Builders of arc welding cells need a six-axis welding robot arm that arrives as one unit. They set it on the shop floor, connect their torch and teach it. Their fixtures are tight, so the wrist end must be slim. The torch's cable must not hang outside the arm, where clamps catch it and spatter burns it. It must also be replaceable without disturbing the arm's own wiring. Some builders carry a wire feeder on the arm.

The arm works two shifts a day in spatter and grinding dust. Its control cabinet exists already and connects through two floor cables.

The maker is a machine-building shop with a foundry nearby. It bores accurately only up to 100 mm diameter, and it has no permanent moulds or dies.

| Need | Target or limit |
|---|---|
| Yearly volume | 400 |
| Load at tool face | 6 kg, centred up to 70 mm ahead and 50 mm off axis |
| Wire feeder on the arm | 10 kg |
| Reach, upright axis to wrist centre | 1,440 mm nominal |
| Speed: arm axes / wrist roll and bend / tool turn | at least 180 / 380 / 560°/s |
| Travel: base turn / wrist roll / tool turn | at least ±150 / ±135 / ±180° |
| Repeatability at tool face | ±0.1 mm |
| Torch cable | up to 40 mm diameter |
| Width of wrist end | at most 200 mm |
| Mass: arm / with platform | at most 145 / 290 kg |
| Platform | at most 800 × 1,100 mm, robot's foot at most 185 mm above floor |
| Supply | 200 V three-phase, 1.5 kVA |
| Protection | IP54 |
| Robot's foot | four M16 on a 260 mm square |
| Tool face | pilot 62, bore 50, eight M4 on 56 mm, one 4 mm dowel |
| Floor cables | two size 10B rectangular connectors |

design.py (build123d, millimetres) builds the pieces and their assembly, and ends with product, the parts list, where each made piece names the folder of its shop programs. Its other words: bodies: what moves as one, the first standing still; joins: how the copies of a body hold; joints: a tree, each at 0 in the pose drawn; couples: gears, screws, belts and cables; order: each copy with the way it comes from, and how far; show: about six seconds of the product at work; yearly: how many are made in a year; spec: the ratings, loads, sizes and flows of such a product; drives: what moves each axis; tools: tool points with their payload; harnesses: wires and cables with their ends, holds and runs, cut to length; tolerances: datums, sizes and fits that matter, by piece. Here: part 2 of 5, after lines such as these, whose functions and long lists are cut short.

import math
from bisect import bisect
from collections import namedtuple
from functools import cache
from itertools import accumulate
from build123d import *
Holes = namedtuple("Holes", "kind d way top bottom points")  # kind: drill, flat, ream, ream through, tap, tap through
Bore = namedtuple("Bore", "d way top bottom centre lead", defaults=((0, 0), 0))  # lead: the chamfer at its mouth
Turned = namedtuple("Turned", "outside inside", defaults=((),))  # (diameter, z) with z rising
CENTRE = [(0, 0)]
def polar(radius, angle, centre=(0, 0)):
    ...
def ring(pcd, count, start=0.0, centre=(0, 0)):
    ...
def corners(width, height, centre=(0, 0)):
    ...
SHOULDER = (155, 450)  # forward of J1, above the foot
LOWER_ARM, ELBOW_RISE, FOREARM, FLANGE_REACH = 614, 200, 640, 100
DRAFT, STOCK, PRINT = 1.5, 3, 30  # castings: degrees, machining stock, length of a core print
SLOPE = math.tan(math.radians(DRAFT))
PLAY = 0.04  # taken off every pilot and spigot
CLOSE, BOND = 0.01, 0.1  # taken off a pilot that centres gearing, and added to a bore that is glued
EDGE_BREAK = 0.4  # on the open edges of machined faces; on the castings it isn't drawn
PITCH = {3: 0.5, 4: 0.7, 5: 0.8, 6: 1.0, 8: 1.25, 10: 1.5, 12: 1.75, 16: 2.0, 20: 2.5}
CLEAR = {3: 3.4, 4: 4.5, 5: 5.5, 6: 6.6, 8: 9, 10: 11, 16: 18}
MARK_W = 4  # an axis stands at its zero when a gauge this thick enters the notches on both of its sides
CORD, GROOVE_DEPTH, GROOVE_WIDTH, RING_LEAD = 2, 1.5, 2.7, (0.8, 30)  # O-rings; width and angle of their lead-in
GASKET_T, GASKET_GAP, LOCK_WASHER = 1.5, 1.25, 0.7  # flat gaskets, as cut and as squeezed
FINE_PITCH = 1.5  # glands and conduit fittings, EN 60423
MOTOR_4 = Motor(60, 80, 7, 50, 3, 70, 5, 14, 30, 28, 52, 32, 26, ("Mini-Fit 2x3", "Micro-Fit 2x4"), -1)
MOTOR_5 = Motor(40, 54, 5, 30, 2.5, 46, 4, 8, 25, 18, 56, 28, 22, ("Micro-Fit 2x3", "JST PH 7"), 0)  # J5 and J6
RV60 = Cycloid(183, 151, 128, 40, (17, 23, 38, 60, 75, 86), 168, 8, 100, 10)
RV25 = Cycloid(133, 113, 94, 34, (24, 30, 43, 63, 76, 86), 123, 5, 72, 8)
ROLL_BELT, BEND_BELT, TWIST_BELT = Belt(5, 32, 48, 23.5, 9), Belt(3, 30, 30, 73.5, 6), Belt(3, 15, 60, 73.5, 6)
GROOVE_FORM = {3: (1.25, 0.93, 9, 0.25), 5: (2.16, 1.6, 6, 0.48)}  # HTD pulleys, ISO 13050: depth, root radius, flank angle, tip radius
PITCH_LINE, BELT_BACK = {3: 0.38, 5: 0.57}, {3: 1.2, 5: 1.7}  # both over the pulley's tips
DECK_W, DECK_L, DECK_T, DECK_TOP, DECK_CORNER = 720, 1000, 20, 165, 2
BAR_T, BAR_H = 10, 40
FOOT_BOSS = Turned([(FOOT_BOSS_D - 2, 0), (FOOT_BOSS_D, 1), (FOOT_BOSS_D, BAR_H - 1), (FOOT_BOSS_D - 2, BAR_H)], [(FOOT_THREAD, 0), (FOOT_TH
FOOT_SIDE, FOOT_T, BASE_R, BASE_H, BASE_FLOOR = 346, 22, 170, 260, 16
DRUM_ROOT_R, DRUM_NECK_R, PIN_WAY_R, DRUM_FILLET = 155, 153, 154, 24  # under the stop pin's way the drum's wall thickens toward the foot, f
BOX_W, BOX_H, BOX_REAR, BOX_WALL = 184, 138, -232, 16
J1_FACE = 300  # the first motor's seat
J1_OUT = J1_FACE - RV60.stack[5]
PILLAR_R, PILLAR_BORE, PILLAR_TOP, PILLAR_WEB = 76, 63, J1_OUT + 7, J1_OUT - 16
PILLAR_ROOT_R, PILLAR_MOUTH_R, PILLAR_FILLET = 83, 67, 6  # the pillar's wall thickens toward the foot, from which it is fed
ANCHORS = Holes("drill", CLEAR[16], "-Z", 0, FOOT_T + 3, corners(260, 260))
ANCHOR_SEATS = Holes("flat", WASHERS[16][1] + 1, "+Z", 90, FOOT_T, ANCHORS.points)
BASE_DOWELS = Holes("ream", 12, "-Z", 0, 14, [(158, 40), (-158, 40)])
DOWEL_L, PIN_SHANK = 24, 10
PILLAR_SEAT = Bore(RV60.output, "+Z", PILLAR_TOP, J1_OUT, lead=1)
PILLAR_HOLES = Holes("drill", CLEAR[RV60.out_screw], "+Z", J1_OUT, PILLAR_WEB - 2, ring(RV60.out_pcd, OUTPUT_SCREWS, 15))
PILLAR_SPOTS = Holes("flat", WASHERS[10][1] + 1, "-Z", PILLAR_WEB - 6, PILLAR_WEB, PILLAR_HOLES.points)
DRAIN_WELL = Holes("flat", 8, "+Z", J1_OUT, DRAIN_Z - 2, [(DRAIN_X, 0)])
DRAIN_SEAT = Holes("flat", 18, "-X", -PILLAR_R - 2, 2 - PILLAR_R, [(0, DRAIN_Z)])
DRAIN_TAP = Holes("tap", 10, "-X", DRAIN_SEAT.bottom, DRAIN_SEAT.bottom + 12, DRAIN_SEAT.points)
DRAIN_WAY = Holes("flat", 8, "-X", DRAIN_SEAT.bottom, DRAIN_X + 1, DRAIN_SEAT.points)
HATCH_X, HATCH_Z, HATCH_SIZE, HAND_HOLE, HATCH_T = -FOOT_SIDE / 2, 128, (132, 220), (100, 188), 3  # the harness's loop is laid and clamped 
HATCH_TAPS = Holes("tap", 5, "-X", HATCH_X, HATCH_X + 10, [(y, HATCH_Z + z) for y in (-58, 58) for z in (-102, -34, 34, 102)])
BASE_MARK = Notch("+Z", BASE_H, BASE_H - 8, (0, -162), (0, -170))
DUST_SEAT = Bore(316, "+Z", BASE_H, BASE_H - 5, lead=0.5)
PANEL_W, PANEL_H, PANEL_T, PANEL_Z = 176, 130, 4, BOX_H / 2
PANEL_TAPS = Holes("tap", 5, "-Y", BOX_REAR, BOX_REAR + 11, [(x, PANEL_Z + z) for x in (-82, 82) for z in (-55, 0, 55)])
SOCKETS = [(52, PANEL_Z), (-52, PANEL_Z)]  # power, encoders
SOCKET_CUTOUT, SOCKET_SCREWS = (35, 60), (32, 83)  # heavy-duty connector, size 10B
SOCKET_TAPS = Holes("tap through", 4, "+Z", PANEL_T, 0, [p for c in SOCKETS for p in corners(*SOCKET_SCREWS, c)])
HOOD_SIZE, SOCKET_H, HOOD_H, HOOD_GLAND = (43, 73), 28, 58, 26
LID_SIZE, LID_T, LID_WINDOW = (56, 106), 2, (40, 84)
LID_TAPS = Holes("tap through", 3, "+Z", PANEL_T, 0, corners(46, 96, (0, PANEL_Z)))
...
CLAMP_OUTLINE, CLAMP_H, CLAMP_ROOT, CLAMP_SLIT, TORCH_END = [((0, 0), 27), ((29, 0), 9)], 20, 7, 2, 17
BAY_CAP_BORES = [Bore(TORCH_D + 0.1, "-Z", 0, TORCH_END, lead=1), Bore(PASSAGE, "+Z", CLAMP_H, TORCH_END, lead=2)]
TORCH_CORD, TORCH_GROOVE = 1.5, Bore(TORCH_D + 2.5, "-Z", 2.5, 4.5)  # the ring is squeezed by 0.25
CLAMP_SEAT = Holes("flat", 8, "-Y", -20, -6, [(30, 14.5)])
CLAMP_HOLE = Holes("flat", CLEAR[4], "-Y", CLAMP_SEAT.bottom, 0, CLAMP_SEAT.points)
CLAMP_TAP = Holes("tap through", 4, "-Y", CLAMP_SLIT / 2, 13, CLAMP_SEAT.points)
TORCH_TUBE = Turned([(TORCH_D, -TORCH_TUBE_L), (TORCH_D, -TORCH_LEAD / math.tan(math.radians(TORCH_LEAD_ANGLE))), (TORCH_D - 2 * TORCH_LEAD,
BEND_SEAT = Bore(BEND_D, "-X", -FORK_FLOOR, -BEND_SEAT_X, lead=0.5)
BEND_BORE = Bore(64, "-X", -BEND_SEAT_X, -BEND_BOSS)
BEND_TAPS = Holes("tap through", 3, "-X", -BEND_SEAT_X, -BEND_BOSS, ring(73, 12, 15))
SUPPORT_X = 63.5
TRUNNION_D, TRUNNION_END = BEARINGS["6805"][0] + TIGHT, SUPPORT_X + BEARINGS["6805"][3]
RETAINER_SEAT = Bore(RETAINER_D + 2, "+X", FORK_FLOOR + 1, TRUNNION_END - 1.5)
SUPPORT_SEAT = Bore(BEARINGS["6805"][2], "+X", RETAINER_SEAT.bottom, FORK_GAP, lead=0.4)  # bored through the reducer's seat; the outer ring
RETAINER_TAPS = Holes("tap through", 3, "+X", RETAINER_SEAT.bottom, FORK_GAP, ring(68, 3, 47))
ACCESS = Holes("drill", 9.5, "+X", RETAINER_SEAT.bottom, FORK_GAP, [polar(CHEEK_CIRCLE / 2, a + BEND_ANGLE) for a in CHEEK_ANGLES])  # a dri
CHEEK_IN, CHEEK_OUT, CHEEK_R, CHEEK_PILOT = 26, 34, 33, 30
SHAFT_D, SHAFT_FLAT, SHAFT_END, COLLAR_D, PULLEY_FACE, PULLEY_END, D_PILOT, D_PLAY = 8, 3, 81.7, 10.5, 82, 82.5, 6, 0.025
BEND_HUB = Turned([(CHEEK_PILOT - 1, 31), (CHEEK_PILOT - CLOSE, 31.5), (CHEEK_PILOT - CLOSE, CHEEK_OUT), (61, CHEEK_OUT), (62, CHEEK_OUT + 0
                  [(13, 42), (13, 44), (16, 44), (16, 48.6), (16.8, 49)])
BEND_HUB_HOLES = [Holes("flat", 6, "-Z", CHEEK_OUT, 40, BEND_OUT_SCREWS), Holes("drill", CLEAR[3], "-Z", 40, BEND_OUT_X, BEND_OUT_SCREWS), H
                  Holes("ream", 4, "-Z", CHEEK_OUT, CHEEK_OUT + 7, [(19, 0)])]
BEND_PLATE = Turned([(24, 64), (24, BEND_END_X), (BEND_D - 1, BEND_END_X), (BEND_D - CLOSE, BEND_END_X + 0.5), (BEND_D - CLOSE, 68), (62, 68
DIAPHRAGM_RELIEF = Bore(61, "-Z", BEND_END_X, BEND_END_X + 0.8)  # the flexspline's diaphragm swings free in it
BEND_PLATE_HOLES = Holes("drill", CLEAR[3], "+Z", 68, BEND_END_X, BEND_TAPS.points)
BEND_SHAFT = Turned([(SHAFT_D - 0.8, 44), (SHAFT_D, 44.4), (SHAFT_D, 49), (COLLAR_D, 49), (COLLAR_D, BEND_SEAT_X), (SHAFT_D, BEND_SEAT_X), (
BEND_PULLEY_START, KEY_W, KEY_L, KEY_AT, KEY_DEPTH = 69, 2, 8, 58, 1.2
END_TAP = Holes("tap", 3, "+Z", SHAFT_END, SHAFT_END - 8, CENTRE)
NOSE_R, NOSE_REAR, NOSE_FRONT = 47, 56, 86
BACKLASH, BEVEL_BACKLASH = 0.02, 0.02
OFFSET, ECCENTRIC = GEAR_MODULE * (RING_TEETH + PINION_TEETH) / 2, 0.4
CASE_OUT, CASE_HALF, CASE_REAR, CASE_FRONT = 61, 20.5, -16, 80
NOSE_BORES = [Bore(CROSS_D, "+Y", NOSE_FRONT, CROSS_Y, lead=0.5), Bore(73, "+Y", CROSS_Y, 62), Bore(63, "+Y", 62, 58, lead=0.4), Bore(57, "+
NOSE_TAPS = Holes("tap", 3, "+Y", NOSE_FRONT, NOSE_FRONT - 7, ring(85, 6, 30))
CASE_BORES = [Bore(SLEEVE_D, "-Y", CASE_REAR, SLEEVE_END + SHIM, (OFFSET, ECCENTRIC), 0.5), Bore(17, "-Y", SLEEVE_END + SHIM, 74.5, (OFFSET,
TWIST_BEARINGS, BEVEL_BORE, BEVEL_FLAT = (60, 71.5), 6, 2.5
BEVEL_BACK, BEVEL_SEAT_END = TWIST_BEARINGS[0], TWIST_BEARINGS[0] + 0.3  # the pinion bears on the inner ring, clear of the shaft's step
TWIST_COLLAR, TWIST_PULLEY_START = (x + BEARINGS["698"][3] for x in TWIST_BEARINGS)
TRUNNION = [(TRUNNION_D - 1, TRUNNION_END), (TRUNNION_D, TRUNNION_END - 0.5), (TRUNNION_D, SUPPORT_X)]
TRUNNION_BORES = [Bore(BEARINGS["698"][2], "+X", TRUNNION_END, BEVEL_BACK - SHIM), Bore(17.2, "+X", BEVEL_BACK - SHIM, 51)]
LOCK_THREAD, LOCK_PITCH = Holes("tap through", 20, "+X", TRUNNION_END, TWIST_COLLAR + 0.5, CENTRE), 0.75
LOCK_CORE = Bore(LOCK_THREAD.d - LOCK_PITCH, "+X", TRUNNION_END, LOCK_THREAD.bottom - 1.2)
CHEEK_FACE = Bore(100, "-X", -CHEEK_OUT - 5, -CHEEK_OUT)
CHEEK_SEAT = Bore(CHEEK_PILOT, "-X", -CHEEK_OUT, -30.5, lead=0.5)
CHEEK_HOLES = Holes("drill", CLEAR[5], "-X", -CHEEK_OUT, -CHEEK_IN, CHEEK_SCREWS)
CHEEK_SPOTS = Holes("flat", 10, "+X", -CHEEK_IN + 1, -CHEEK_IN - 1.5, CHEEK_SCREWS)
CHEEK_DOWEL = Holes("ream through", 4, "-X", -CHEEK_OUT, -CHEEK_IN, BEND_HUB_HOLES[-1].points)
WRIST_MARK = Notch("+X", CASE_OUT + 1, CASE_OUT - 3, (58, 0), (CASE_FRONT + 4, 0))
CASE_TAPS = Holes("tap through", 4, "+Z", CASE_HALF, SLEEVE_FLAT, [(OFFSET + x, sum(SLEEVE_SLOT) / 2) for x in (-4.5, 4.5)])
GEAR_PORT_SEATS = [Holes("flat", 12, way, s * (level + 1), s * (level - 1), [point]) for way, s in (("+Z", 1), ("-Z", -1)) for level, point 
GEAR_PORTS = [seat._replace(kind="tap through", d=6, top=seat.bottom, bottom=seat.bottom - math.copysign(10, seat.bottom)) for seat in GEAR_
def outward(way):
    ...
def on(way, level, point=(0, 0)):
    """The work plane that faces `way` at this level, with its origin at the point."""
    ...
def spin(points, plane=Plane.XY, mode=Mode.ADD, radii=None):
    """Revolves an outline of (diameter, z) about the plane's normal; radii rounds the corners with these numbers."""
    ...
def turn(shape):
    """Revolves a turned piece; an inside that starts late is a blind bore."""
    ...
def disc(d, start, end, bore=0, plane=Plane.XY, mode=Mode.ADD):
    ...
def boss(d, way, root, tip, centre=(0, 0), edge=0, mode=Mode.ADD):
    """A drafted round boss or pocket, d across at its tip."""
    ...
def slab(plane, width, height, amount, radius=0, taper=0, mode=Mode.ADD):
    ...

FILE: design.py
def hull(plane, circles, grow=0):
    """The outline of a band round circles (centre, radius) that are listed anticlockwise."""
    discs = [(Vector(*c), r + grow) for c, r in circles]
    leaves = [math.degrees(math.atan2((b - a).Y, (b - a).X) - math.acos((ra - rb) / (b - a).length)) for (a, ra), (b, rb) in zip(discs, discs[1:] + discs[:1])]
    with BuildSketch(plane, mode=Mode.PRIVATE) as outline:
        with BuildLine():
            for k, (centre, radius) in enumerate(discs):
                come, (after, size) = leaves[k - 1], discs[(k + 1) % len(discs)]
                CenterArc(centre, radius, come, (leaves[k] - come) % 360)
                Line(centre + Vector(*polar(radius, leaves[k])), after + Vector(*polar(size, leaves[k])))
        make_face()
    return outline.sketch


def thread_pitch(holes):
    return FINE_PITCH if holes in (FITTING, GLAND) else PITCH[holes.d]


def drill(*patterns, frames=(Location(),)):
    """Cuts hole patterns. A blind thread or reamed hole has its pilot drilled deeper, and ends in the drill's point."""
    tools = []
    for holes in patterns:
        d, deep = holes.d, abs(holes.top - holes.bottom)
        outline = [(0, 0), (d, 0), (d, -deep), (0, -deep)]
        if holes.kind in ("tap", "ream"):
            pilot, more = (round(d - PITCH[d], 1), 2 * PITCH[d]) if holes.kind == "tap" else (d - 0.2, 1)
            outline[3:] = [(pilot, -deep), (pilot, -deep - more), (0, -deep - more - 0.18 * pilot)]
        with BuildPart(mode=Mode.PRIVATE) as tool:
            spin(outline)
        tools += [frame * place * tool.part.solid() for frame in frames for place in seats(holes)]
    add(tools, mode=Mode.SUBTRACT)


def bore(*bores):
    for b in bores:
        deep = abs(b.top - b.bottom)
        mouth = [(b.d + 2 * b.lead, 0), (b.d, -b.lead)] if b.lead else [(b.d, 0)]
        spin([(0, 0), *mouth, (b.d, -deep), (0, -deep)], on(b.way, b.top, b.centre), Mode.SUBTRACT)


def ring_lead(pilot, way, level):
    """The lead-in for an O-ring at the far end of a bore."""
    width, angle = RING_LEAD
    spin([(0, 0), (pilot.d + 2 * width, 0), (pilot.d, -width / math.tan(math.radians(angle))), (0, -width / math.tan(math.radians(angle)))], on(way, level, pilot.centre), Mode.SUBTRACT)


def notch(mark):
    plane = on(mark.way, mark.top, mark.start)
    end = plane.to_local_coords(on(mark.way, mark.top, mark.end).origin)
    extrude(hull(plane, [((0, 0), MARK_W / 2), ((end.X, end.Y), MARK_W / 2)]), abs(mark.top - mark.bottom), dir=-plane.z_dir, mode=Mode.SUBTRACT)


def sector(plane, radii, start, end):
    with BuildSketch(plane, mode=Mode.PRIVATE) as outline:
        with BuildLine():
            arcs = [CenterArc((0, 0), radius, start, end - start) for radius in radii]
            for t in (0, 1):
                Line(arcs[0] @ t, arcs[1] @ t)
        make_face()
    return outline.sketch


def abutment(stop, faces, root, centre=(0, 0)):
    """The cast block behind two buffers, with stock on its top and its faces."""
    sides = [[tuple((face * Pos(0, t, 2)).position)[1:] for t in (-40, 80)] for face in faces]
    with BuildSketch(on("+X", ABUTMENT_TOP + 2), mode=Mode.PRIVATE) as outline:
        Polygon(*sides[1], *sides[0][::-1], align=None)
    with BuildPart(mode=Mode.PRIVATE) as block:
        extrude(offset(outline.sketch, SLOPE * (ABUTMENT_TOP + 2 - root), kind=Kind.INTERSECTION, mode=Mode.PRIVATE).moved(Pos(root - ABUTMENT_TOP - 2, 0, 0)), ABUTMENT_TOP + 2 - root, dir=(1, 0, 0), taper=DRAFT)
        boss(2 * stop.outside, "+X", root - 1, ABUTMENT_TOP + 3, centre, mode=Mode.INTERSECT)
        boss(2 * stop.inside - 3, "-X", ABUTMENT_TOP + 3, root - 1, centre, mode=Mode.SUBTRACT)
    add(block.part)


def stop_slot(stop, face):
    """The floor and the two ends of the cut that faces an abutment."""
    return stop.x - stop.buffer / 2 - 2, [tuple((face * Pos(0, t, STOP_SLOT / 2)).position)[1:] for t in (-stop.buffer / 2 - STOP_SLOT / 2, stop.buffer / 2 + 1)]


def stop_seats(stop, faces, centre=(0, 0)):
    disc(2 * stop.outside + 10, 0, 5, plane=on("+X", ABUTMENT_TOP, centre), mode=Mode.SUBTRACT)
    for face in faces:
        floor, ends = stop_slot(stop, face)
        extrude(hull(on("+X", floor), [(end, STOP_SLOT / 2) for end in ends]), ABUTMENT_TOP - floor, dir=(1, 0, 0), mode=Mode.SUBTRACT)
    drill(stud_tap(stop), frames=faces)


def face_off(way, level):
    slab(on(way, level), 2000, 2000, 100, mode=Mode.SUBTRACT)


def seats(holes, level=None, way=None):
    """A place at each hole, facing out of it."""
    return [on(way or holes.way, holes.top if level is None else level, p).location for p in holes.points]


# ================================================================ lofted bodies, all drawn from the sand along x
def section(row, along, parting, taper, slope):
    """One outline. Fullness 2 is an ellipse and 8 nearly square; taper narrows its upper end."""
    level, a0, a1, x0, x1, fullness = row
    middle, half, spans, edges = (a0 + a1) / 2, (a1 - a0) / 2, 16, []
    place = (lambda a, x, s=level: Vector(x, a, s)) if along == "z" else (lambda a, x, s=level: Vector(x, s, a))
    for high in (x1 - parting, x0 - parting):
        lean, fine = min(slope * abs(high), 0.6 * half), []
        for k in range(401):
            cos, sin = math.cos(k * math.pi / 400), math.sin(k * math.pi / 400)
            across, rise = math.copysign(abs(cos) ** (2 / fullness), cos), abs(sin) ** (2 / fullness) * (0 < k < 400)
            fine.append(place(middle + (half - lean * rise) * across, parting + high * rise * (1 - taper * max(across, 0) ** 2)))
        run = [0, *accumulate((b - a).length for a, b in zip(fine, fine[1:]))]
        spots = [(bisect(run, s := run[-1] * k / spans) - 1, s) for k in range(1, spans)]
        points = [fine[0], *(fine[i] + (fine[i + 1] - fine[i]) * ((s - run[i]) / (run[i + 1] - run[i])) for i, s in spots), fine[-1]]
        ways = [place(-lean, way * high, 0).normalized() * (run[-1] / spans) for way in (1, -1)]
        edges.append(Edge.make_spline(points, ways, parameters=list(range(spans + 1)), scale=False))
    return Wire(edges)


def barrel(row, way):
    """Rows that close a body beyond this row with half a barrel about x."""
    level, a0, a1, x0, x1, fullness = row
    radius, middle, x, rows = (a1 - a0) / 2, (a0 + a1) / 2, (x0 + x1) / 2, []
    for angle in (10, 20, 30, 40, 50, 60, 68, 75, 81, 85):
        out, half = math.sin(math.radians(angle)), radius * math.cos(math.radians(angle))
        wide = (1 - out ** (2 * fullness)) ** (1 / fullness) * (x1 - x0) / 2
        rows.append((level + way * radius * out, middle - half, middle + half, x - wide, x + wide, fullness))
    return rows[::way]


def even(rows, count):
    """Rows at even steps, on curves that pass through the given ones and never overshoot them."""
    steps = [math.hypot(b[0] - a[0], max(abs(v - u) for u, v in zip(a[1:5], b[1:5]))) for a, b in zip(rows, rows[1:])]
    rates = [[(v - u) / h for u, v in zip(a, b)] for a, b, h in zip(rows, rows[1:], steps)]
    slopes = [rates[0], *([2 * p * q / (p + q) if p * q > 0 else 0 for p, q in zip(a, b)] for a, b in zip(rates, rates[1:])), rates[-1]]
    out = []
    for i in range(count):
        s, k = i * sum(steps) / (count - 1), 0
        while k < len(steps) - 1 and s > steps[k]:
            s, k = s - steps[k], k + 1
        t, h = s / steps[k], steps[k]
        out.append([(1 + 2 * t) * (1 - t) ** 2 * a + t * (1 - t) ** 2 * h * p + t * t * (3 - 2 * t) * b + t * t * (t - 1) * h * q for a, b, p, q in zip(rows[k], rows[k + 1], slopes[k], slopes[k + 1])])
    return out


def body(rows, along, count, parting=0, taper=0, slope=SLOPE):
    """A smooth solid along y or z through the rows."""
    return Solid.make_loft([section(row, along, parting, taper, slope) for row in even(rows, count)])


def head_row(y, inset=0):
    return y, HEAD_Z[0] + inset, HEAD_Z[1] - inset, inset - HEAD_W, HEAD_W - inset, HEAD_FULL


def roof(way, level, pull, half):
    """Trims an end that stands across the parting to two drafted faces, which come down to the level `half` away from it."""
    plane = Plane(outward(way) * (level * float(way[0] + "1")), x_dir=outward(pull), z_dir=outward(pull).cross(outward(way)))
    with BuildSketch(plane, mode=Mode.PRIVATE) as outline:
        Polygon((-400, (half - 400) * SLOPE), (0, half * SLOPE), (400, (half - 400) * SLOPE), (400, 100), (-400, 100), align=None)
    extrude(outline.sketch, 1000, both=True, mode=Mode.SUBTRACT)


# ================================================================ castings: the skin is the pattern's shape, the room the core's
@cache
def base_skin():
    top, foot = BASE_H + STOCK, FOOT_T + 2
    with BuildPart() as part:
        slab(on("+Z", -STOCK), FOOT_SIDE, FOOT_SIDE, foot + STOCK, 24, DRAFT)
        fillet(part.edges().group_by(Axis.Z)[-1], 2)
        spin([(0, 0), (2 * BASE_R, 0), (2 * BASE_R - 10, top), (0, top)])
        with BuildPart() as box:
            slab(on("+Z", -STOCK, (0, BOX_REAR / 2 - STOCK)), BOX_W + 4, -BOX_REAR + 2 * STOCK, BOX_H + STOCK, 6, DRAFT)
            fillet(box.edges().group_by(Axis.Z)[-1], 2)
        slab(on("+Z", -STOCK, (HATCH_X + 24, 0)), 60, HATCH_SIZE[0] + 16, HATCH_Z + HATCH_SIZE[1] / 2 + 2 + STOCK, 3, 1.1)
    return part.part


@cache
def base_room():
    """The ring-shaped room of the harness, with the connector box."""
    top = BASE_H + STOCK
    with BuildPart() as part:
        spin([(0, J1_OUT + STOCK), (RV60.output - 2 * STOCK, J1_OUT + STOCK), (RV60.output - 2 * STOCK + 1, PILLAR_TOP + STOCK), (2 * PILLAR_R, PILLAR_TOP + STOCK), (2 * PILLAR_ROOT_R, BASE_FLOOR),
              (2 * DRUM_ROOT_R, BASE_FLOOR), (2 * DRUM_NECK_R, J1_RIB_Z[0]), (2 * PIN_WAY_R, J1_RIB_Z[1]), (2 * PIN_WAY_R, top), (2 * PIN_WAY_R - 2, top + PRINT), (0, top + PRINT)],
             radii={4: PILLAR_FILLET, 5: DRUM_FILLET})
        slab(on("-Y", -BASE_R + 50, (0, PANEL_Z + 1)), BOX_W - 2 * BOX_WALL, BOX_H - 2 * BOX_WALL - 2, 50 - BASE_R - BOX_REAR + PRINT, 8)
        slab(on("-X", -BASE_R + 50, (0, HATCH_Z)), *HAND_HOLE, 50 - BASE_R - HATCH_X + PRINT, 8)
        with BuildSketch(Plane.XY.offset(J1_RIB_Z[0])):  # the first axis's stop
            side = [(J1_LUG_W / 2, J1_LUG_TIP), (J1_LUG_W / 2, J1_STOP_R + 4), (J1_LUG_W / 2 + 22, BASE_R - 5)]
            Polygon(*side, *((-x, y) for x, y in side[::-1]), align=None)
        extrude(amount=J1_LUG_Z[1] - J1_RIB_Z[0], mode=Mode.SUBTRACT)
        slab(on("+Y", J1_LUG_TIP, (0, sum(J1_RIB_Z) / 2)), 2 * BASE_R, J1_RIB_Z[1] - J1_RIB_Z[0], BASE_R, mode=Mode.SUBTRACT)
    return part.part


@cache
def pillar_room():
    with BuildPart() as part:
        spin([(0, -STOCK - 1), (2 * PILLAR_MOUTH_R, -STOCK - 1), (2 * PILLAR_BORE, PILLAR_WEB - 2), (0, PILLAR_WEB - 2)], radii={2: 3})
    return part.part


def make_base():
    with BuildPart() as part:
        add(base_skin())
        add([base_room(), pillar_room()], mode=Mode.SUBTRACT)
        face_off("-Z", 0)
        face_off("+Z", BASE_H)
        face_off("-Y", BOX_REAR)
        face_off("-X", HATCH_X)
        disc(2 * PILLAR_R + 10, PILLAR_TOP, PILLAR_TOP + 10, mode=Mode.SUBTRACT)
        bore(PILLAR_SEAT, DUST_SEAT)
        drill(ANCHORS, ANCHOR_SEATS, BASE_DOWELS, PILLAR_HOLES, PILLAR_SPOTS, PANEL_TAPS, FLOOR_TAPS, *FLOOR_SEATS, HATCH_TAPS)
        drill(DRAIN_WELL, DRAIN_SEAT, DRAIN_TAP, DRAIN_WAY, WEEP_HOLE)
        notch(WEEP_GROOVE)
        notch(BASE_MARK)
    return part.part


@cache
def turret_skin():
    with BuildPart() as part:
        spin([(0, TURRET_UNDER - 10), (2 * TURRET_R, TURRET_UNDER - 10), (2 * TURRET_R, TURRET_DECK - 2), (2 * TURRET_R - 16, TURRET_DECK + 8), (0, TURRET_DECK + 8)], radii={2: 8})
        roof("+Z", TURRET_DECK + 1, "+X", TURRET_R)
        roof("-Z", TURRET_UNDER - 1.5, "+X", TURRET_R)
        split(bisect_by=Plane(RIM_FLAT), keep=Keep.BOTTOM)
        add(body(UPRIGHT, "z", 22, slope=2.5 * SLOPE))
        spin([(0, RING_LEFT), (2 * RING_R - 2.4, RING_LEFT), (2 * RING_R, 0), (2 * RING_R - 2.4, -RING_LEFT), (0, -RING_LEFT)], on("+X", 0, SHOULDER), radii={1: 6})
        spin([(0, 0), (2 * STOP_RECESS_R, 0), (2 * STOP_RECESS_R + 24, 50), (0, 50)], on("+X", J2_CASE + STOCK, SHOULDER), Mode.SUBTRACT, {1: 3})
        boss(RECESS_END_D, "-X", ABUTMENT_TOP, J2_CASE + STOCK - 1, RECESS_END, 3, Mode.SUBTRACT)
        abutment(J2_STOP, J2_STOP_FACES, 25, SHOULDER)
        boss(2 * CUP_R, "+X", -100, MOTOR_X - STOCK, SHOULDER, 3, Mode.SUBTRACT)
        boss(RV60.pilot - 2 * STOCK - 2, "-X", J2_CASE + 10, J2_CASE_BORE.bottom + STOCK, SHOULDER, 3, Mode.SUBTRACT)
        spin([(0, -10), (J2_PILOT.d - 7, -10), (J2_PILOT.d - 8, 0), (J2_PILOT.d - 6, 30), (0, 30)], on("+X", 0, SHOULDER), Mode.SUBTRACT)
    return part.part


@cache
def turret_room():
    """The first motor's well between the two ribs, the pocket under the shoulder, and the grease room below."""
    floor = J1_FACE + STOCK
    with BuildPart() as part:
        with BuildSketch(Plane.YZ) as side:
            Polygon((-110, floor), (57, floor), (57, 398), (20, 420), (-110, 420), align=None)
        extrude(amount=WELL_W / 2, both=True)
        with BuildSketch(on("+X", -14)) as pocket:
            Polygon((40, floor + 1), (150, floor + 1), (178, 334), (120, 338), (85, 352), (40, 352), align=None)
            fillet(pocket.vertices(), 6)
        extrude(amount=36, both=True)
        boss(RV60.pilot - 2 * STOCK - 2, "+Z", TURRET_UNDER - PRINT, J1_CASE_BORE.bottom - STOCK, edge=3)
        disc(J1_PILOT.d - 2 * STOCK, TURRET_UNDER, floor + 5)
    return part.part


def make_turret():
    with BuildPart() as part:
        add(turret_skin())
        add(turret_room(), mode=Mode.SUBTRACT)
        face_off("-Z", TURRET_UNDER)
        slab(on("+Z", J1_FACE), J1_SEAT_SIDE, J1_SEAT_SIDE, 6, J1_SEAT_R, mode=Mode.SUBTRACT)
        bore(J1_CASE_BORE, J1_PILOT, RISER, PIN_SEAT, J2_FACE, J2_CASE_BORE, J2_ROOM, J2_PILOT, J2_MOTOR_SEAT)
        ring_lead(J1_PILOT, "+Z", J1_FACE)
        ring_lead(J2_PILOT, "-X", MOTOR_X)
        drill(J1_CASE_TAPS, J1_MOTOR_TAPS, J1_GREASE, RISER_SEAT, RIM_SEATS, RIM_TAPS, BRACKET_SEAT, BRACKET_TAPS)
        drill(J2_CASE_TAPS, J2_MOTOR_TAPS, J2_GREASE, J2_ZERO_HOLE)
        stop_seats(J2_STOP, J2_STOP_FACES, SHOULDER)
        notch(TURRET_MARK)
    return part.part


@cache
def arm_skin():
    with BuildPart() as part:
        add(body([*barrel(ARM_ROWS[0], -1), *ARM_ROWS, *barrel(ARM_ROWS[-1], 1)], "z", 56, ARM_PARTING))
        disc(2 * HOLLOW_R, -50, 20, plane=Plane(ARM_HOLLOW * on("+X", 0, (HOLLOW_R, 0)).location), mode=Mode.SUBTRACT)
        for (centre, radius), recess in zip(ARM_PADS, ARM_RECESSES):
            spin([(0, ARM_IN - STOCK), (2 * radius, ARM_IN - STOCK), (2 * radius + 4, ARM_PARTING), (2 * radius, ARM_OUT + STOCK), (0, ARM_OUT + STOCK)], on("+X", 0, centre))
            boss(recess.d - 2 * STOCK - 2, "-X", ARM_OUT + 10, ARM_WEB + STOCK, centre, 3, Mode.SUBTRACT)
        for seat in ARM_SEATS:
            boss(seat.d - 2 * STOCK, "+X", ARM_IN - 10, ARM_SEAT - STOCK, seat.centre, 3, Mode.SUBTRACT)
        for pad in ARM_CLIP_PADS:
            slab(on("+X", ARM_PARTING + 5, pad), 50, 24, ARM_CLIP_X + 2 - ARM_PARTING - 5, 8, 3)
        for stop, centre in ((J2_STOP, (0, 0)), (J3_STOP, ELBOW)):
            radii = stop.radius - stop.buffer / 2 - 1, stop.radius + stop.buffer / 2 + 1
            extrude(sector(on("+X", ARM_PARTING, centre), radii, stop.lug - stop.half, stop.lug + stop.half), ARM_PARTING - LUG_TIP, dir=(-1, 0, 0), taper=DRAFT)
    return part.part

def arm_mouths():
    for centre in ARM_MOUTHS:
        slab(on("+X", 112, centre), MOUTH_W + 2, MOUTH_L, 80, MOUTH_W / 2, DRAFT)


@cache
def arm_room():
    with BuildPart() as part:
        add(body(ARM_ROOM, "z", 24, ARM_PARTING + 6))
        arm_mouths()
    return part.part


def make_lower_arm():
    with BuildPart() as part:
        add(arm_skin())
        add(arm_room(), mode=Mode.SUBTRACT)
        for centre, radius in ARM_PADS:
            disc(2 * radius + 6, 0, 10, plane=on("-X", ARM_IN, centre), mode=Mode.SUBTRACT)
            disc(2 * radius + 6, 0, 10, plane=on("+X", ARM_OUT, centre), mode=Mode.SUBTRACT)
        for pad in ARM_CLIP_PADS:
            slab(on("+X", ARM_CLIP_X, pad), 54, 26, 5, mode=Mode.SUBTRACT)
        bore(*ARM_SEATS, *ARM_RECESSES)
        drill(*ARM_HOLES, ARM_VENTS, CAP_TAPS, ARM_CLIP_TAPS, ARM_ZERO_HOLES, ARM_EARTH_SEAT, ARM_EARTH_TAP)
        drill(ARM_TOOLING)
    return part.part


@cache
def housing_skin():
    with BuildPart() as part:
        add(body([head_row(HEAD_SEAM - 8), head_row(-40), head_row(15), head_row(32, 2), head_row(HEAD_FRONT + 8, 9)], "y", 14, taper=HEAD_TAPER))
        roof("-Y", HEAD_SEAM - 2, "+X", HEAD_W)
        roof("+Y", HEAD_FRONT + 2, "+X", HEAD_W)
        add(body(NECK, "z", 12))
        spin([(0, BARREL_LEFT), (2 * BARREL_R - 3, BARREL_LEFT), (2 * BARREL_R + 1, 0), (2 * BARREL_R - 2, J3_CASE + STOCK), (0, J3_CASE + STOCK)], on("+X", 0), radii={1: 4})
        with BuildPart():
            disc(SNOUT_D, HEAD_FRONT - 20, SNOUT_END + 8, plane=on("+Y", 0, ROLL_AXIS))
            roof("+Y", SNOUT_END + 2, "+X", SNOUT_D / 2)
        with BuildPart():
            spin([(0, HEAD_FRONT), (40, HEAD_FRONT), (BUFFER_D, J4_STOP_Y + 4), (0, J4_STOP_Y + 4)], on("+Y", 0, J4_STOP_TAP.points[0]))
            roof("+Y", J4_STOP_Y + 2, "+X", BUFFER_D / 2)
        abutment(J3_STOP, J3_STOP_FACES, 0)
        boss(16, "+X", 0, J3_CASE + STOCK, J3_ZERO)
        boss(38, "+X", 30, FITTING.top + 2, FITTING.points[0])
        boss(38, "-X", -30, GLAND.top - 2, GLAND.points[0])
        for point in FEEDER_TAPS.points:
            boss(16, "-X", -40, FEEDER_TAPS.top - 2, point)
        boss(2 * BARREL_CUP_R, "+X", -80, MOTOR_X - STOCK, edge=3, mode=Mode.SUBTRACT)
        boss(RV25.pilot - 2 * STOCK - 2, "-X", J3_CASE + 10, J3_CASE_BORE.bottom + STOCK, edge=3, mode=Mode.SUBTRACT)
        spin([(0, -10), (J3_PILOT.d - 7, -10), (J3_PILOT.d - 8, 0), (J3_PILOT.d - 6, 20), (0, 20)], on("+X", 0), Mode.SUBTRACT)
    return part.part


@cache
def housing_room():
    with BuildPart() as part:
        add(body([head_row(HEAD_SEAM - PRINT, HEAD_WALL), head_row(ROLL_WALL_Y, HEAD_WALL)], "y", 2, taper=HEAD_TAPER))
        for x, z in COVER_SCREWS:
            extrude(hull(on("-Y", 0), [((x, z), 7), ((1.3 * x, z + math.copysign(10, z - ELBOW_RISE)), 12)]), 200, mode=Mode.SUBTRACT)
        for side in (-1, 1):
            slab(on("-Y", 0, (side * (J4_LEDGE_X + 20), sum(J4_LEDGE_Z) / 2)), 40, J4_LEDGE_Z[1] - J4_LEDGE_Z[0], 2 - J4_PLATE_Y, 5, mode=Mode.SUBTRACT)
        spin([(0, -20), (ROLL_BORE.d - 6, -20), (ROLL_BORE.d - 6, ROLL_SEAT_Y + STOCK), (ROLL_D - 6, ROLL_SEAT_Y + STOCK), (ROLL_D - 6, SNOUT_END + PRINT), (0, SNOUT_END + PRINT)], on("+Y", 0, ROLL_AXIS))
    return part.part


def make_elbow_housing():
    with BuildPart() as part:
        add(housing_skin())
        add(housing_room(), mode=Mode.SUBTRACT)
        face_off("-Y", HEAD_SEAM)
        face_off("-X", GLAND.top)
        disc(SNOUT_D + 1, 0, 20, plane=on("+Y", SNOUT_END, ROLL_AXIS), mode=Mode.SUBTRACT)
        slab(on("-Y", J4_PLATE_Y, J4_SEAT[2]), *J4_SEAT[:2], STOCK, 9, mode=Mode.SUBTRACT)
        bore(J3_FACE, J3_CASE_BORE, J3_PILOT, J3_MOTOR_SEAT, ROLL_BEARING_SEAT, ROLL_SEAT, ROLL_BORE)
        ring_lead(J3_PILOT, "-X", MOTOR_X)
        drill(J3_CASE_TAPS, J3_MOTOR_TAPS, J3_GREASE, J3_ZERO_SEAT, J3_ZERO_HOLE, J4_STOP_SEAT, J4_STOP_TAP)
        drill(ROLL_TAPS, J4_PLATE_TAPS, HEAD_TAPS, FITTING_SEAT, FITTING, GLAND, FEEDER_TAPS, LIFTING_SEAT, LIFTING_TAP)
        stop_seats(J3_STOP, J3_STOP_FACES)
        notch(SNOUT_MARK)
    return part.part


@cache
def elbow_cover_skin():
    rows = [head_row(HEAD_REAR, 20), head_row(HEAD_REAR + 3, 12), head_row(HEAD_REAR + 10, 5.5), head_row(HEAD_REAR + 24, 2.2), head_row(HEAD_SEAM - 25, 0.9), head_row(HEAD_SEAM + 2)]
    return body(rows, "y", 20, taper=HEAD_TAPER)


@cache
def elbow_cover_room():
    rows = [head_row(HEAD_REAR + 7, 22), head_row(HEAD_REAR + 9, 15), head_row(HEAD_REAR + 15, 10), head_row(HEAD_REAR + 26, COVER_WALL + 2), head_row(HEAD_SEAM - 25, COVER_WALL + 0.9), head_row(HEAD_SEAM + 4, COVER_WALL)]
    with BuildPart() as part:
        add(body(rows, "y", 20, taper=HEAD_TAPER))
        for x, z in COVER_SCREWS:
            column = [((x, z), 7), ((1.3 * x, z + math.copysign(10, z - ELBOW_RISE)), 12)]
            loft([hull(on("-Y", HEAD_SEAM + 6), column), hull(on("-Y", HEAD_REAR), column, 3)], mode=Mode.SUBTRACT)
    return part.part


def make_elbow_cover():
    with BuildPart() as part:
        add(elbow_cover_skin())
        add(elbow_cover_room(), mode=Mode.SUBTRACT)
        face_off("+Y", HEAD_SEAM)
        bore(PORT_STEP, TORCH_PORT)
        drill(COVER_HOLES, COVER_WELLS, PORT_TAPS)
    return part.part


@cache
def tube_skin():
    with BuildPart() as part:
        add(body(TUBE_ROWS, "y", 28))
        roof("+Y", TUBE_END + 2, "+X", FLARE_D / 2)
        with BuildPart():
            disc(HUB_D, TUBE_START - 8, TUBE_HOLES.bottom + 8, plane=on("+Y", 0))
            slab(on("+Y", TUBE_START - 8, (0, ROLL_LUG_TIP / 2 + 2)), ROLL_LUG_W, ROLL_LUG_TIP, FLANGE_T + 16)
            roof("+Z", ROLL_LUG_TIP, "+X", ROLL_LUG_W / 2)
            roof("-Y", TUBE_START - 2, "+X", HUB_D / 2)
            roof("+Y", TUBE_HOLES.bottom + 2, "+X", HUB_D / 2)
    return part.part


def make_forearm_tube():
    with BuildPart() as part:
        add(tube_skin())
        disc(TUBE_BORE, 0, FOREARM, plane=on("+Y", 0), mode=Mode.SUBTRACT)
        face_off("-Y", TUBE_START)
        face_off("+Y", TUBE_END)
        disc(2 * ROLL_LUG_TIP + 10, 0, 6, TUBE_ROOT, on("+Y", TUBE_HOLES.bottom), Mode.SUBTRACT)
        bore(*TUBE_SEATS)
        drill(TUBE_HOLES, TUBE_TAPS, *TUBE_DOWELS)
    return part.part


@cache
def fork_shape():
    """The fork and its two covers as one body."""
    return body([*FORK_ROWS, *barrel(FORK_ROWS[-1], 1)], "y", 48, slope=1.7 * SLOPE)


@cache
def fork_skin():
    with BuildPart() as part:
        add(fork_shape())
        roof("-Y", FORK_REAR - 5, "+X", NECK_D / 2)
        face_off("+X", FORK_SIDE + 2)
        face_off("-X", -FORK_SIDE - 2)
        with BuildPart(mode=Mode.SUBTRACT):
            extrude(hull(on("+X", -FORK_FLOOR - 15), BELT_ROOM, 0.5), 15, taper=2)
            slab(on("+X", -FORK_FLOOR, (BAY[0], sum(BAY_Z) / 2)), BAY_L, BAY_Z[1] - BAY_Z[0], FORK_FLOOR, 5, 1.1)
            for point in SIDE_POSTS:
                boss(12, "-X", -FORK_FLOOR, -FORK_FLOOR - 16, point, mode=Mode.SUBTRACT)
            mirror(about=Plane.YZ)
    return part.part


@cache
def fork_room():
    """The gap between the prongs, and the chamber behind it in which the fork's screws stand."""
    with BuildPart() as part:
        slab(on("+Z", -75, (0, GAP_END + 117)), 2 * FORK_GAP, 234, 175, 10)
        spin([(0, BEND_BOSS), (92, BEND_BOSS), (98, FORK_GAP), (98, FORK_GAP + 5), (0, FORK_GAP + 5)], on("-X", 0), Mode.SUBTRACT, {1: 2})
        disc(FORK_CHAMBER, FORK_HOLES.bottom + 2, GAP_END + 10, plane=on("+Y", 0))
        disc(FORK_BORE, FORK_REAR - PRINT, GAP_END, plane=on("+Y", 0))
    return part.part


def make_fork():
    with BuildPart() as part:
        add(fork_skin())
        add(fork_room(), mode=Mode.SUBTRACT)
        for ledge in LEDGE_TAPS:
            slab(on(ledge.way, ledge.top, LEDGE), *LEDGE_SIZE, 40, 6, mode=Mode.SUBTRACT)
        for rim in SIDE_TAPS:
            face_off(rim.way, rim.top)
        spin([(0, 4), (SPIGOT_D - 1, 4), (SPIGOT_D - PLAY, 3.5), (SPIGOT_D - PLAY, 0), (140, 0), (140, 20), (0, 20)], on("-Y", FORK_REAR), Mode.SUBTRACT)
        bore(BEND_SEAT, BEND_BORE, RETAINER_SEAT, SUPPORT_SEAT, FORK_SCREW_SEAT)
        drill(*SIDE_TAPS, *LEDGE_TAPS, FORK_HOLES, FORK_DOWEL, BAY_CAP_TAPS, BEND_TAPS, RETAINER_TAPS, ACCESS)
        notch(FORK_MARK)
    return part.part


@cache
def side_cover_skin():
    with BuildPart() as part:
        add(fork_shape())
        slab(on("-X", FORK_SIDE - 2), 1000, 1000, 200, mode=Mode.SUBTRACT)
    return part.part


@cache
def side_cover_room():
    with BuildPart() as part:
        loft([hull(on("+X", FORK_SIDE - 3), BELT_ROOM, -2), hull(on("+X", SIDE_DISH), BELT_ROOM, -6)])
        for point in SIDE_POSTS:
            boss(14, "-X", SIDE_DISH + 1, FORK_SIDE - 4, point, mode=Mode.SUBTRACT)
    return part.part


@cache
def make_right_cover():
    with BuildPart() as part:
        add(side_cover_skin())
        add(side_cover_room(), mode=Mode.SUBTRACT)
        face_off("-X", FORK_SIDE)
        drill(*SIDE_HOLES)
    return part.part


def make_left_cover():
    with BuildPart() as part:
        add(make_right_cover())
        mirror(about=Plane.YZ, mode=Mode.REPLACE)
    return part.part


@cache
def wrist_skin():
    """Nose, left cheek, and the gear case with its trunnion; drawn along z."""
    with BuildPart() as part:
        disc(2 * NOSE_R, NOSE_REAR - 5, NOSE_FRONT + 8, plane=on("+Y", 0))
        roof("-Y", NOSE_REAR, "+Z", NOSE_R)
        roof("+Y", NOSE_FRONT + 2, "+Z", NOSE_R)
        with BuildPart():
            extrude(hull(on("+X", -CHEEK_OUT - 6), [((0, 0), CHEEK_R), ((NOSE_REAR, 0), 28)]), 18)
            roof("-X", -CHEEK_OUT - 2, "+Z", CHEEK_R)
            roof("+X", -CHEEK_IN - 1, "+Z", CHEEK_R)
        with BuildPart():
            slab(on("+Y", CASE_REAR - 5, (OFFSET, 0)), 2 * (CASE_OUT - OFFSET), 2 * CASE_HALF, CASE_FRONT - CASE_REAR + 8, 14)
            roof("-Y", CASE_REAR - 2, "+Z", CASE_HALF)
            roof("+Y", CASE_FRONT, "+Z", CASE_HALF)
            roof("+X", CASE_OUT, "+Z", 0)
            roof("-X", 2 * OFFSET - CASE_OUT, "+Z", 0)
            disc(28.6, OFFSET, TRUNNION_END + 5, plane=on("+X", 0))
            roof("+X", TRUNNION_END + 2, "+Z", 15)
    return part.part


def make_wrist_body():
    with BuildPart() as part:
        add(wrist_skin())
        face_off("+Y", NOSE_FRONT)
        disc(50, 0, 10, plane=on("-Y", CASE_REAR, (OFFSET, 0)), mode=Mode.SUBTRACT)
        spin([(0, TRUNNION_END), *TRUNNION, (40, SUPPORT_X), (40, 80), (0, 80)], on("+X", 0), Mode.SUBTRACT)
        bore(*NOSE_BORES, *CASE_BORES, *TRUNNION_BORES, LOCK_CORE, CHEEK_FACE, CHEEK_SEAT)
        drill(LOCK_THREAD)
        drill(NOSE_TAPS, CHEEK_HOLES, CHEEK_SPOTS, CHEEK_DOWEL, CASE_TAPS, *GEAR_PORT_SEATS, *GEAR_PORTS)
        notch(WRIST_MARK)
    return part.part


# ================================================================ platform
DECK_TAPS = Holes("tap through", 16, "+Z", DECK_T, 0, ANCHORS.points)
DECK_DOWELS = Holes("ream through", PIN_SHANK, "+Z", DECK_T, 0, BASE_DOWELS.points)


def make_deck():
    with BuildPart() as part:
        slab(Plane.XY, DECK_W, DECK_L, DECK_T, DECK_CORNER)
        chamfer(part.edges().group_by(Axis.Z)[-1], EDGE_BREAK)
        drill(DECK_TAPS, DECK_DOWELS)
    return part.part


def make_side_bar():
    with BuildPart() as part:
        Box(BAR_T, DECK_L, BAR_H)
    return part.part


def make_cross_bar():
    with BuildPart() as part:
        Box(DECK_W - 2 * BAR_T, BAR_T, BAR_H)
    return part.part


def make_foot_boss():
    with BuildPart() as part:
        turn(FOOT_BOSS)
    return part.part


# ================================================================ sheet pieces
def pierce(d, points):
    with Locations(*points):
        Cylinder(d / 2, 100, mode=Mode.SUBTRACT)


def slots(d, length, points, rotation=0):
    with BuildSketch(mode=Mode.PRIVATE) as outline:
        with Locations(*points):
            SlotOverall(length, d, rotation)
    extrude(outline.sketch, 50, mode=Mode.SUBTRACT)


def make_connector_panel():
    with BuildPart() as part:
        slab(on("+Z", 0, (0, PANEL_Z)), PANEL_W, PANEL_H, PANEL_T, 4)
        slab(on("+Z", 0, (0, PANEL_Z)), *LID_WINDOW, PANEL_T, 2, mode=Mode.SUBTRACT)
        for centre in SOCKETS:
            slab(on("+Z", 0, centre), *SOCKET_CUTOUT, PANEL_T, 2, mode=Mode.SUBTRACT)
        pierce(CLEAR[PANEL_TAPS.d], PANEL_TAPS.points)
        drill(SOCKET_TAPS, LID_TAPS)
    return part.part


def make_battery_lid():
    with BuildPart() as part:
        slab(Plane.XY, *LID_SIZE, LID_T, 4)
        pierce(CLEAR[LID_TAPS.d], [(x, z - PANEL_Z) for x, z in LID_TAPS.points])
        pierce(STANDOFF_D, BOARD_HOLES)
    return part.part


def gasket(size, window, taps, centre):
    with BuildPart() as part:
        slab(Plane.XY, *size, GASKET_T, 4)
        slab(Plane.XY, *window, GASKET_T, 2, mode=Mode.SUBTRACT)
        pierce(CLEAR[taps.d], [(x - centre[0], z - centre[1]) for x, z in taps.points])
    return part.part


def make_panel_gasket():
    return gasket((PANEL_W, PANEL_H), (BOX_W - 2 * BOX_WALL, BOX_H - 2 * BOX_WALL), PANEL_TAPS, (0, PANEL_Z))


def make_lid_gasket():
    return gasket(LID_SIZE, LID_WINDOW, LID_TAPS, (0, PANEL_Z))


def make_hatch_gasket():
    return gasket(HATCH_SIZE, HAND_HOLE, HATCH_TAPS, (0, HATCH_Z))


def make_hatch():
    with BuildPart() as part:
        slab(Plane.XY, *HATCH_SIZE, HATCH_T, 4)
        pierce(CLEAR[HATCH_TAPS.d], [(y, z - HATCH_Z) for y, z in HATCH_TAPS.points])
    return part.part


def make_glide_plate():
    with BuildPart() as part:
        extrude(sector(Plane.XY, GLIDE_RADII, *GLIDE_ARC), GLIDE_T, dir=(0, 0, 1))
        fillet(part.edges().filter_by(Axis.Z), 4)
        pierce(CLEAR[FLOOR_TAPS.d], GLIDE_SCREWS)
    return part.part


def make_socket_gasket():
    return gasket((HOOD_SIZE[0], HOOD_SIZE[1] + 20), SOCKET_CUTOUT, SOCKET_TAPS, SOCKETS[0])


def make_battery_board():
    with BuildPart() as part:
        slab(Plane.XY, *BOARD_SIZE, BOARD_T)
        pierce(3.2, BOARD_HOLES)
        pierce(2.6, corners(12, 46.5, (CELL_X, 0))[::2])
    return part.part


def fold(angle):
    """A right-angle bracket: the foot lies along +y, the leg stands along +z."""
    t = angle.thick
    with BuildSketch(Plane.YZ, mode=Mode.PRIVATE) as outline:
        Polygon((0, 0), (angle.foot, 0), (angle.foot, t), (t, t), (t, angle.leg), (0, angle.leg), align=None)
        fillet(outline.vertices().sort_by_distance((t, t, 0))[0], t)
        fillet(outline.vertices().sort_by_distance((0, 0, 0))[0], 2 * t)
    extrude(outline.sketch, angle.width / 2, both=True)
    pierce(CLEAR[angle.screw], angle.holes)


@cache
def make_harness_bracket():
    with BuildPart() as part:
        fold(BRACKET)
        drill(BRACKET_NUTS)
    return part.part


@cache
def make_tie_bracket():
    with BuildPart() as part:
        fold(TIE_BRACKET)
        for point in TIE_SLOTS:
            disc(TIE_HOLE, -1, 3, plane=on("+Y", 0, point), mode=Mode.SUBTRACT)
    return part.part


def round_cap(d, pcd):
    disc(d, 0, CAP_T)
    pierce(CLEAR[CAP_TAPS.d], ring(pcd, 4, 45))


def make_shoulder_cap():
    with BuildPart() as part:
        round_cap(*SHOULDER_CAP)
    return part.part


def make_elbow_cap():
    with BuildPart() as part:
        round_cap(*ELBOW_CAP)
    return part.part


def make_port_cap():
    with BuildPart() as part:
        round_cap(*PORT_CAP)
    return part.part


def motor_taps(motor, thick):
    return Holes("tap through", motor.screw, "+Z", thick, 0, ring(motor.pcd, 4, 45))


ROLL_PLATE_TAPS = [motor_taps(MOTOR_4, J4_PLATE_T), Holes("tap through", 4, "+Z", J4_PLATE_T, 0, placed(ROLL_TIE, TIE_BRACKET.holes) + placed(Pos(0, ELBOW_RISE - J4_MOTOR[1]), DRUM_LEGS))]
WRIST_PLATE_TAPS = motor_taps(MOTOR_5, PLATE_T)


def make_roll_motor_plate():  # its slots tension the belt
    with BuildPart() as part:
        with BuildSketch() as outline:
            Polygon((31, -31), (31, -6), (52, -6), (52, 44), (-38, 44), (-38, 72), (-56, 72), (-56, 46), (-52, 42), (-52, -6), (-31, -6), (-31, -31), align=None)
            fillet(outline.vertices(), 3)
        extrude(amount=J4_PLATE_T)
        pierce(MOTOR_4.pilot + 0.3, CENTRE)
        slots(CLEAR[6], 9.6, [(x, z - J4_MOTOR[1]) for x, z in J4_PLATE_TAPS.points], 90)
        drill(*ROLL_PLATE_TAPS)
    return part.part


@cache
def make_wrist_motor_plate():  # its slots tension the belt
    with BuildPart() as part:
        slab(on("+Z", 0, (BAY[0] - BEND_MOTOR[0], 0)), *PLATE_SIZE, PLATE_T, 3)
        slab(on("+Z", 0, (BAY[0] - BEND_MOTOR[0], BAY[1] - LEDGE[1])), *PLATE_EARS, PLATE_T, 6)
        pierce(MOTOR_5.pilot + 0.3, CENTRE)
        slots(CLEAR[4], 7.5, [(y - BEND_MOTOR[0], BEND_MOTOR[1] - z) for y, z in LEDGE_TAPS[0].points])
        drill(WRIST_PLATE_TAPS)
    return part.part


# ================================================================ pulleys, shafts and gears
def tip_d(belt, teeth):
    return round(belt.pitch * teeth / math.pi - 2 * PITCH_LINE[belt.pitch], 2)

def groove_side(belt, teeth):
    """One side of the groove on +x: where its root arc meets the flank, the flank the tip's arc, and that the rim."""
    depth, root, angle, tip = GROOVE_FORM[belt.pitch]
    rim, along, across = tip_d(belt, teeth) / 2, Vector(*polar(1, angle)), Vector(*polar(1, angle + 90))
    foot = Vector(rim - depth + root, 0) + across * root
    beside = foot + across * tip
    flank = along * (math.sqrt((rim - tip) ** 2 - beside.dot(across) ** 2) - beside.dot(along))
    return [tuple(p)[:2] for p in (foot, foot + flank, (beside + flank).normalized() * rim)]


def cut_grooves(belt, teeth, start, end):
    depth, _, _, tip = GROOVE_FORM[belt.pitch]
    rim, left = tip_d(belt, teeth) / 2, groove_side(belt, teeth)
    right = [(x, -y) for x, y in left]
    with BuildSketch(mode=Mode.PRIVATE) as gap:
        with BuildLine():
            ThreePointArc(left[0], (rim - depth, 0), right[0])
            for side, hand in ((left, -1), (right, 1)):
                Line(*side[:2])
                RadiusArc(*side[1:], hand * tip)
                Line(side[2], (rim + 2, 0))
        make_face()
    cutter = extrude(gap.sketch.moved(Pos(0, 0, start)), end - start, dir=(0, 0, 1), mode=Mode.PRIVATE).solid()
    add([Rot(0, 0, 360 * (k + 0.5) / teeth) * cutter for k in range(teeth)], mode=Mode.SUBTRACT)


def wrist_pulley(belt, start):
    d = tip_d(belt, belt.large)
    hub = [(COLLAR_D, start), (COLLAR_D, WRIST_RIM[0])] if start < WRIST_RIM[0] else []
    return Turned([*hub, (d, WRIST_RIM[0]), (d, WRIST_RIM[1]), (d - 3, WRIST_RIM[1]), (d - 3, PULLEY_END)], [(D_PILOT, min(start, WRIST_RIM[0])), (D_PILOT, PULLEY_FACE), (12, PULLEY_FACE), (12, PULLEY_END)])


WRIST_RIM, ROLL_RIM = (BEND_BELT.start - 1, BEND_BELT.start + BEND_BELT.width + 1.5), (21, 34)  # the toothed lengths
BEND_PULLEY, TWIST_PULLEY = wrist_pulley(BEND_BELT, BEND_PULLEY_START), wrist_pulley(TWIST_BELT, TWIST_PULLEY_START)
TWIST_CUP = Bore(46, "-Z", WRIST_RIM[0], 79.8)  # it reaches over the retainer, so that the belt pulls in line with the outer bearing
ROLL_PULLEY = Turned([(70.5, -ROLL_IN_Y - 2), (70.5, ROLL_RIM[0]), *((tip_d(ROLL_BELT, ROLL_BELT.large), z) for z in ROLL_RIM)],
                     [(ROLL_IN_D + 0.6, -ROLL_IN_Y - 2), (ROLL_IN_D, -ROLL_IN_Y - 1.7), (ROLL_IN_D, -ROLL_IN_Y), (ROLL_HOLLOW, -ROLL_IN_Y), (ROLL_HOLLOW, ROLL_RIM[1])])
ROLL_PULLEY_HOLES = Holes("drill", CLEAR[3], "+Z", ROLL_RIM[1], -ROLL_IN_Y, ring(ROLL_IN_PCD, 6))
TWIST_SHAFT = Turned([(BEVEL_BORE - 0.8, 52.6), (BEVEL_BORE, 53), (BEVEL_BORE, BEVEL_SEAT_END), (SHAFT_D - 0.6, BEVEL_SEAT_END), (SHAFT_D, BEVEL_SEAT_END + 0.3), (SHAFT_D, TWIST_COLLAR),
                      (COLLAR_D, TWIST_COLLAR), (COLLAR_D, TWIST_BEARINGS[1]), (SHAFT_D, TWIST_BEARINGS[1]), *BEND_SHAFT.outside[-2:]])


def d_bore(d=SHAFT_D, to_flat=SHAFT_FLAT, play=D_PLAY):
    with BuildSketch(mode=Mode.PRIVATE) as outline:
        Circle(d / 2 + play)
        with Locations((to_flat + play, 0)):
            Rectangle(d, d, align=(Align.MIN, Align.CENTER), mode=Mode.SUBTRACT)
    return outline.sketch


def flat(distance, start, end):
    slab(on("+X", distance, (0, (start + end) / 2)), 30, end - start, 10, mode=Mode.SUBTRACT)


def make_roll_pulley():
    with BuildPart() as part:
        turn(ROLL_PULLEY)
        cut_grooves(ROLL_BELT, ROLL_BELT.large, *ROLL_RIM)
        drill(ROLL_PULLEY_HOLES)
    return part.part


def make_bend_pulley():
    with BuildPart() as part:
        turn(BEND_PULLEY)
        cut_grooves(BEND_BELT, BEND_BELT.large, *WRIST_RIM)
        extrude(d_bore(), PULLEY_FACE, mode=Mode.SUBTRACT)
    return part.part


def make_twist_pulley():
    with BuildPart() as part:
        turn(TWIST_PULLEY)
        bore(TWIST_CUP._replace(bottom=TWIST_PULLEY_START))
        disc(TWIST_CUP.d, TWIST_PULLEY_START, TWIST_CUP.bottom, COLLAR_D, mode=Mode.SUBTRACT)
        cut_grooves(TWIST_BELT, TWIST_BELT.large, *WRIST_RIM)
        extrude(d_bore(), PULLEY_FACE, mode=Mode.SUBTRACT)
    return part.part


def make_roll_hub():
    with BuildPart() as part:
        turn(ROLL_HUB)
        drill(*ROLL_HUB_HOLES)
        notch(HUB_MARK)
    return part.part


def make_guide_tube():
    with BuildPart() as part:
        disc(GUIDE_D, GUIDE_START, HUB_END - 2, GUIDE_D - 2 * THIN_WALL)
    return part.part


def make_guide_bush():
    with BuildPart() as part:
        turn(GUIDE_BUSH)
    return part.part


def tie_saddle(tail, start, end):
    """A flat seat for one end of the coil, with a tunnel behind it for each tie."""
    face, frame = tail.radius + tail.side * COIL_BUNDLE / 2, Rot(0, 0, tail.angle) * Pos(0, 0, (start + end) / 2)
    with Locations(frame * Pos(face + tail.side * SADDLE_T / 2, (tail.ties[0] + tail.ties[-1]) / 2)):
        Box(SADDLE_T, tail.ties[-1] - tail.ties[0] + 2 * TIE_W, end - start)
    for tie in tail.ties:
        with Locations(frame * Pos(face + tail.side * SADDLE_T / 2, tie)):
            Box(1.6, TIE_W, end - start, mode=Mode.SUBTRACT)
        with Locations(frame * Pos(tail.radius, tie)):
            Box(COIL_BUNDLE - 1, TIE_W, end - start, mode=Mode.SUBTRACT)


def make_coil_anchor():
    start, end = COIL_FRONT - 6 - COIL_WALL, COIL_FRONT + 5
    with BuildPart() as part:
        disc(TORCH_D + 3, start, end)
        extrude(sector(on("+Z", start), (TORCH_D / 2, DRUM_D / 2 - 3), ANCHOR_GAP[1] - 360, ANCHOR_GAP[0]), COIL_WALL, dir=(0, 0, 1))
        tie_saddle(ANCHOR_TAIL, start, end)
        bore(Bore(TORCH_D + 3 * BOND, "-Z", start, end, lead=0.5))
    return part.part


def make_coil_drum():
    foot, start, end = J4_PLATE_T - J4_PLATE_Y, COIL_FRONT - 14, COIL_REAR + 6 + COIL_WALL
    outside = DRUM_D + 2 * COIL_WALL
    with BuildPart() as part:
        for x, z in DRUM_LEGS:
            disc(DRUM_LEG_D, foot, foot + DRUM_LEG_L, plane=on("+Z", 0, (x, z)))
            extrude(hull(on("+Z", start), [((x, z), DRUM_LEG_D / 2), ((0.7 * x, 0.7 * z), 14)]), foot + DRUM_LEG_L - start, dir=(0, 0, 1))
        disc(outside, start, end)
        spin([(0, start), (DRUM_D + 2, start), (DRUM_D, start + 3), (DRUM_D, end - COIL_WALL), (TORCH_D + 8, end - COIL_WALL), (TORCH_D + 8, end), (0, end)], mode=Mode.SUBTRACT)
        extrude(sector(on("+Z", COIL_REAR - 6), (COIL_R, outside), *DRUM_WINDOW), end, dir=(0, 0, 1), mode=Mode.SUBTRACT)
        tie_saddle(DRUM_TAIL, COIL_REAR - 5, end)
        for leg in DRUM_LEGS:
            disc(DRUM_SPACER_D - 0.1, foot, foot + DRUM_LEG_L, plane=on("+Z", 0, leg), mode=Mode.SUBTRACT)
    return part.part


def make_torch_tube():
    with BuildPart() as part:
        turn(TORCH_TUBE)
    return part.part


def make_bay_cap():
    with BuildPart() as part:
        slab(Plane.XY, BAY_CAP_SIDE, BAY_CAP_SIDE, BAY_CAP_T, BAY_CAP_CORNER)
        extrude(hull(Plane.XY, CLAMP_OUTLINE), CLAMP_H, dir=(0, 0, 1))
        bore(*BAY_CAP_BORES, TORCH_GROOVE)
        slab(on("-Y", CLAMP_SLIT / 2, (0, CLAMP_ROOT + CLAMP_SLIT / 2)), BAY_CAP_SIDE, CLAMP_SLIT, BAY_CAP_SIDE, mode=Mode.SUBTRACT)
        slab(on("+Z", CLAMP_ROOT, (BAY_CAP_SIDE / 2, 0)), BAY_CAP_SIDE, CLAMP_SLIT, CLAMP_H, mode=Mode.SUBTRACT)
        drill(CLAMP_SEAT, CLAMP_HOLE, CLAMP_TAP)
        pierce(CLEAR[BAY_CAP_TAPS.d], BAY_CAP_TAPS.points)
    return part.part


def make_port_bush():
    with BuildPart() as part:
        turn(PORT_BUSH)
    return part.part


def make_stop_pin():
    with BuildPart() as part:
        turn(STOP_PIN)
    return part.part


def make_bend_hub():
    with BuildPart() as part:
        turn(BEND_HUB)
        drill(*BEND_HUB_HOLES)
    return part.part


def make_bend_bearing_plate():
    with BuildPart() as part:
        turn(BEND_PLATE)
        disc(DIAPHRAGM_RELIEF.d, DIAPHRAGM_RELIEF.top, DIAPHRAGM_RELIEF.bottom, BEND_PLATE.outside[0][0], mode=Mode.SUBTRACT)
        drill(BEND_PLATE_HOLES)
    return part.part


def make_bend_shaft():
    with BuildPart() as part:
        turn(BEND_SHAFT)
        flat(SHAFT_FLAT, BEND_PULLEY_START - 0.5, SHAFT_END)
        with BuildSketch(on("+X", SHAFT_D / 2 - KEY_DEPTH, (0, KEY_AT))):
            SlotOverall(KEY_L, KEY_W, 90)
        extrude(amount=KEY_W, mode=Mode.SUBTRACT)
        drill(END_TAP)
    return part.part


def make_twist_shaft():
    with BuildPart() as part:
        turn(TWIST_SHAFT)
        flat(SHAFT_FLAT, TWIST_PULLEY_START - 0.5, SHAFT_END)
        flat(BEVEL_FLAT, OFFSET, BEVEL_SEAT_END)
        drill(END_TAP)
    return part.part


def flank(module, teeth, backlash):
    """One involute flank from root to tip, as (radius, degrees from the tooth's middle)."""
    pitch, involute = module * teeth / 2, lambda angle: math.tan(angle) - angle
    base, root, tip = pitch * math.cos(math.radians(20)), pitch - 1.25 * module, pitch + module
    half = (math.pi * module / 2 - backlash) / 2 / pitch + involute(math.radians(20))
    return [(r, math.degrees(half - involute(math.acos(min(base / r, 1))))) for r in (root + (tip - root) * k / 5 for k in range(6))]


def spur(module, teeth, level, phase=0.0):
    side = flank(module, teeth, BACKLASH)
    (root, foot), (tip, land) = side[0], side[-1]
    with BuildSketch(Plane.XY.offset(level), mode=Mode.PRIVATE) as outline:
        with BuildLine():
            edges = []
            for angle in (phase + 360 * k / teeth for k in range(teeth)):
                edges += [Edge.make_spline([Vector(*polar(r, angle + hand * a)) for r, a in side]) for hand in (-1, 1)]
                edges += [Edge.make_line(polar(tip, angle - land), polar(tip, angle + land)), Edge.make_line(polar(root, angle + foot), polar(root, angle + 360 / teeth - foot))]
            add(edges)
        make_face()
    return outline.sketch
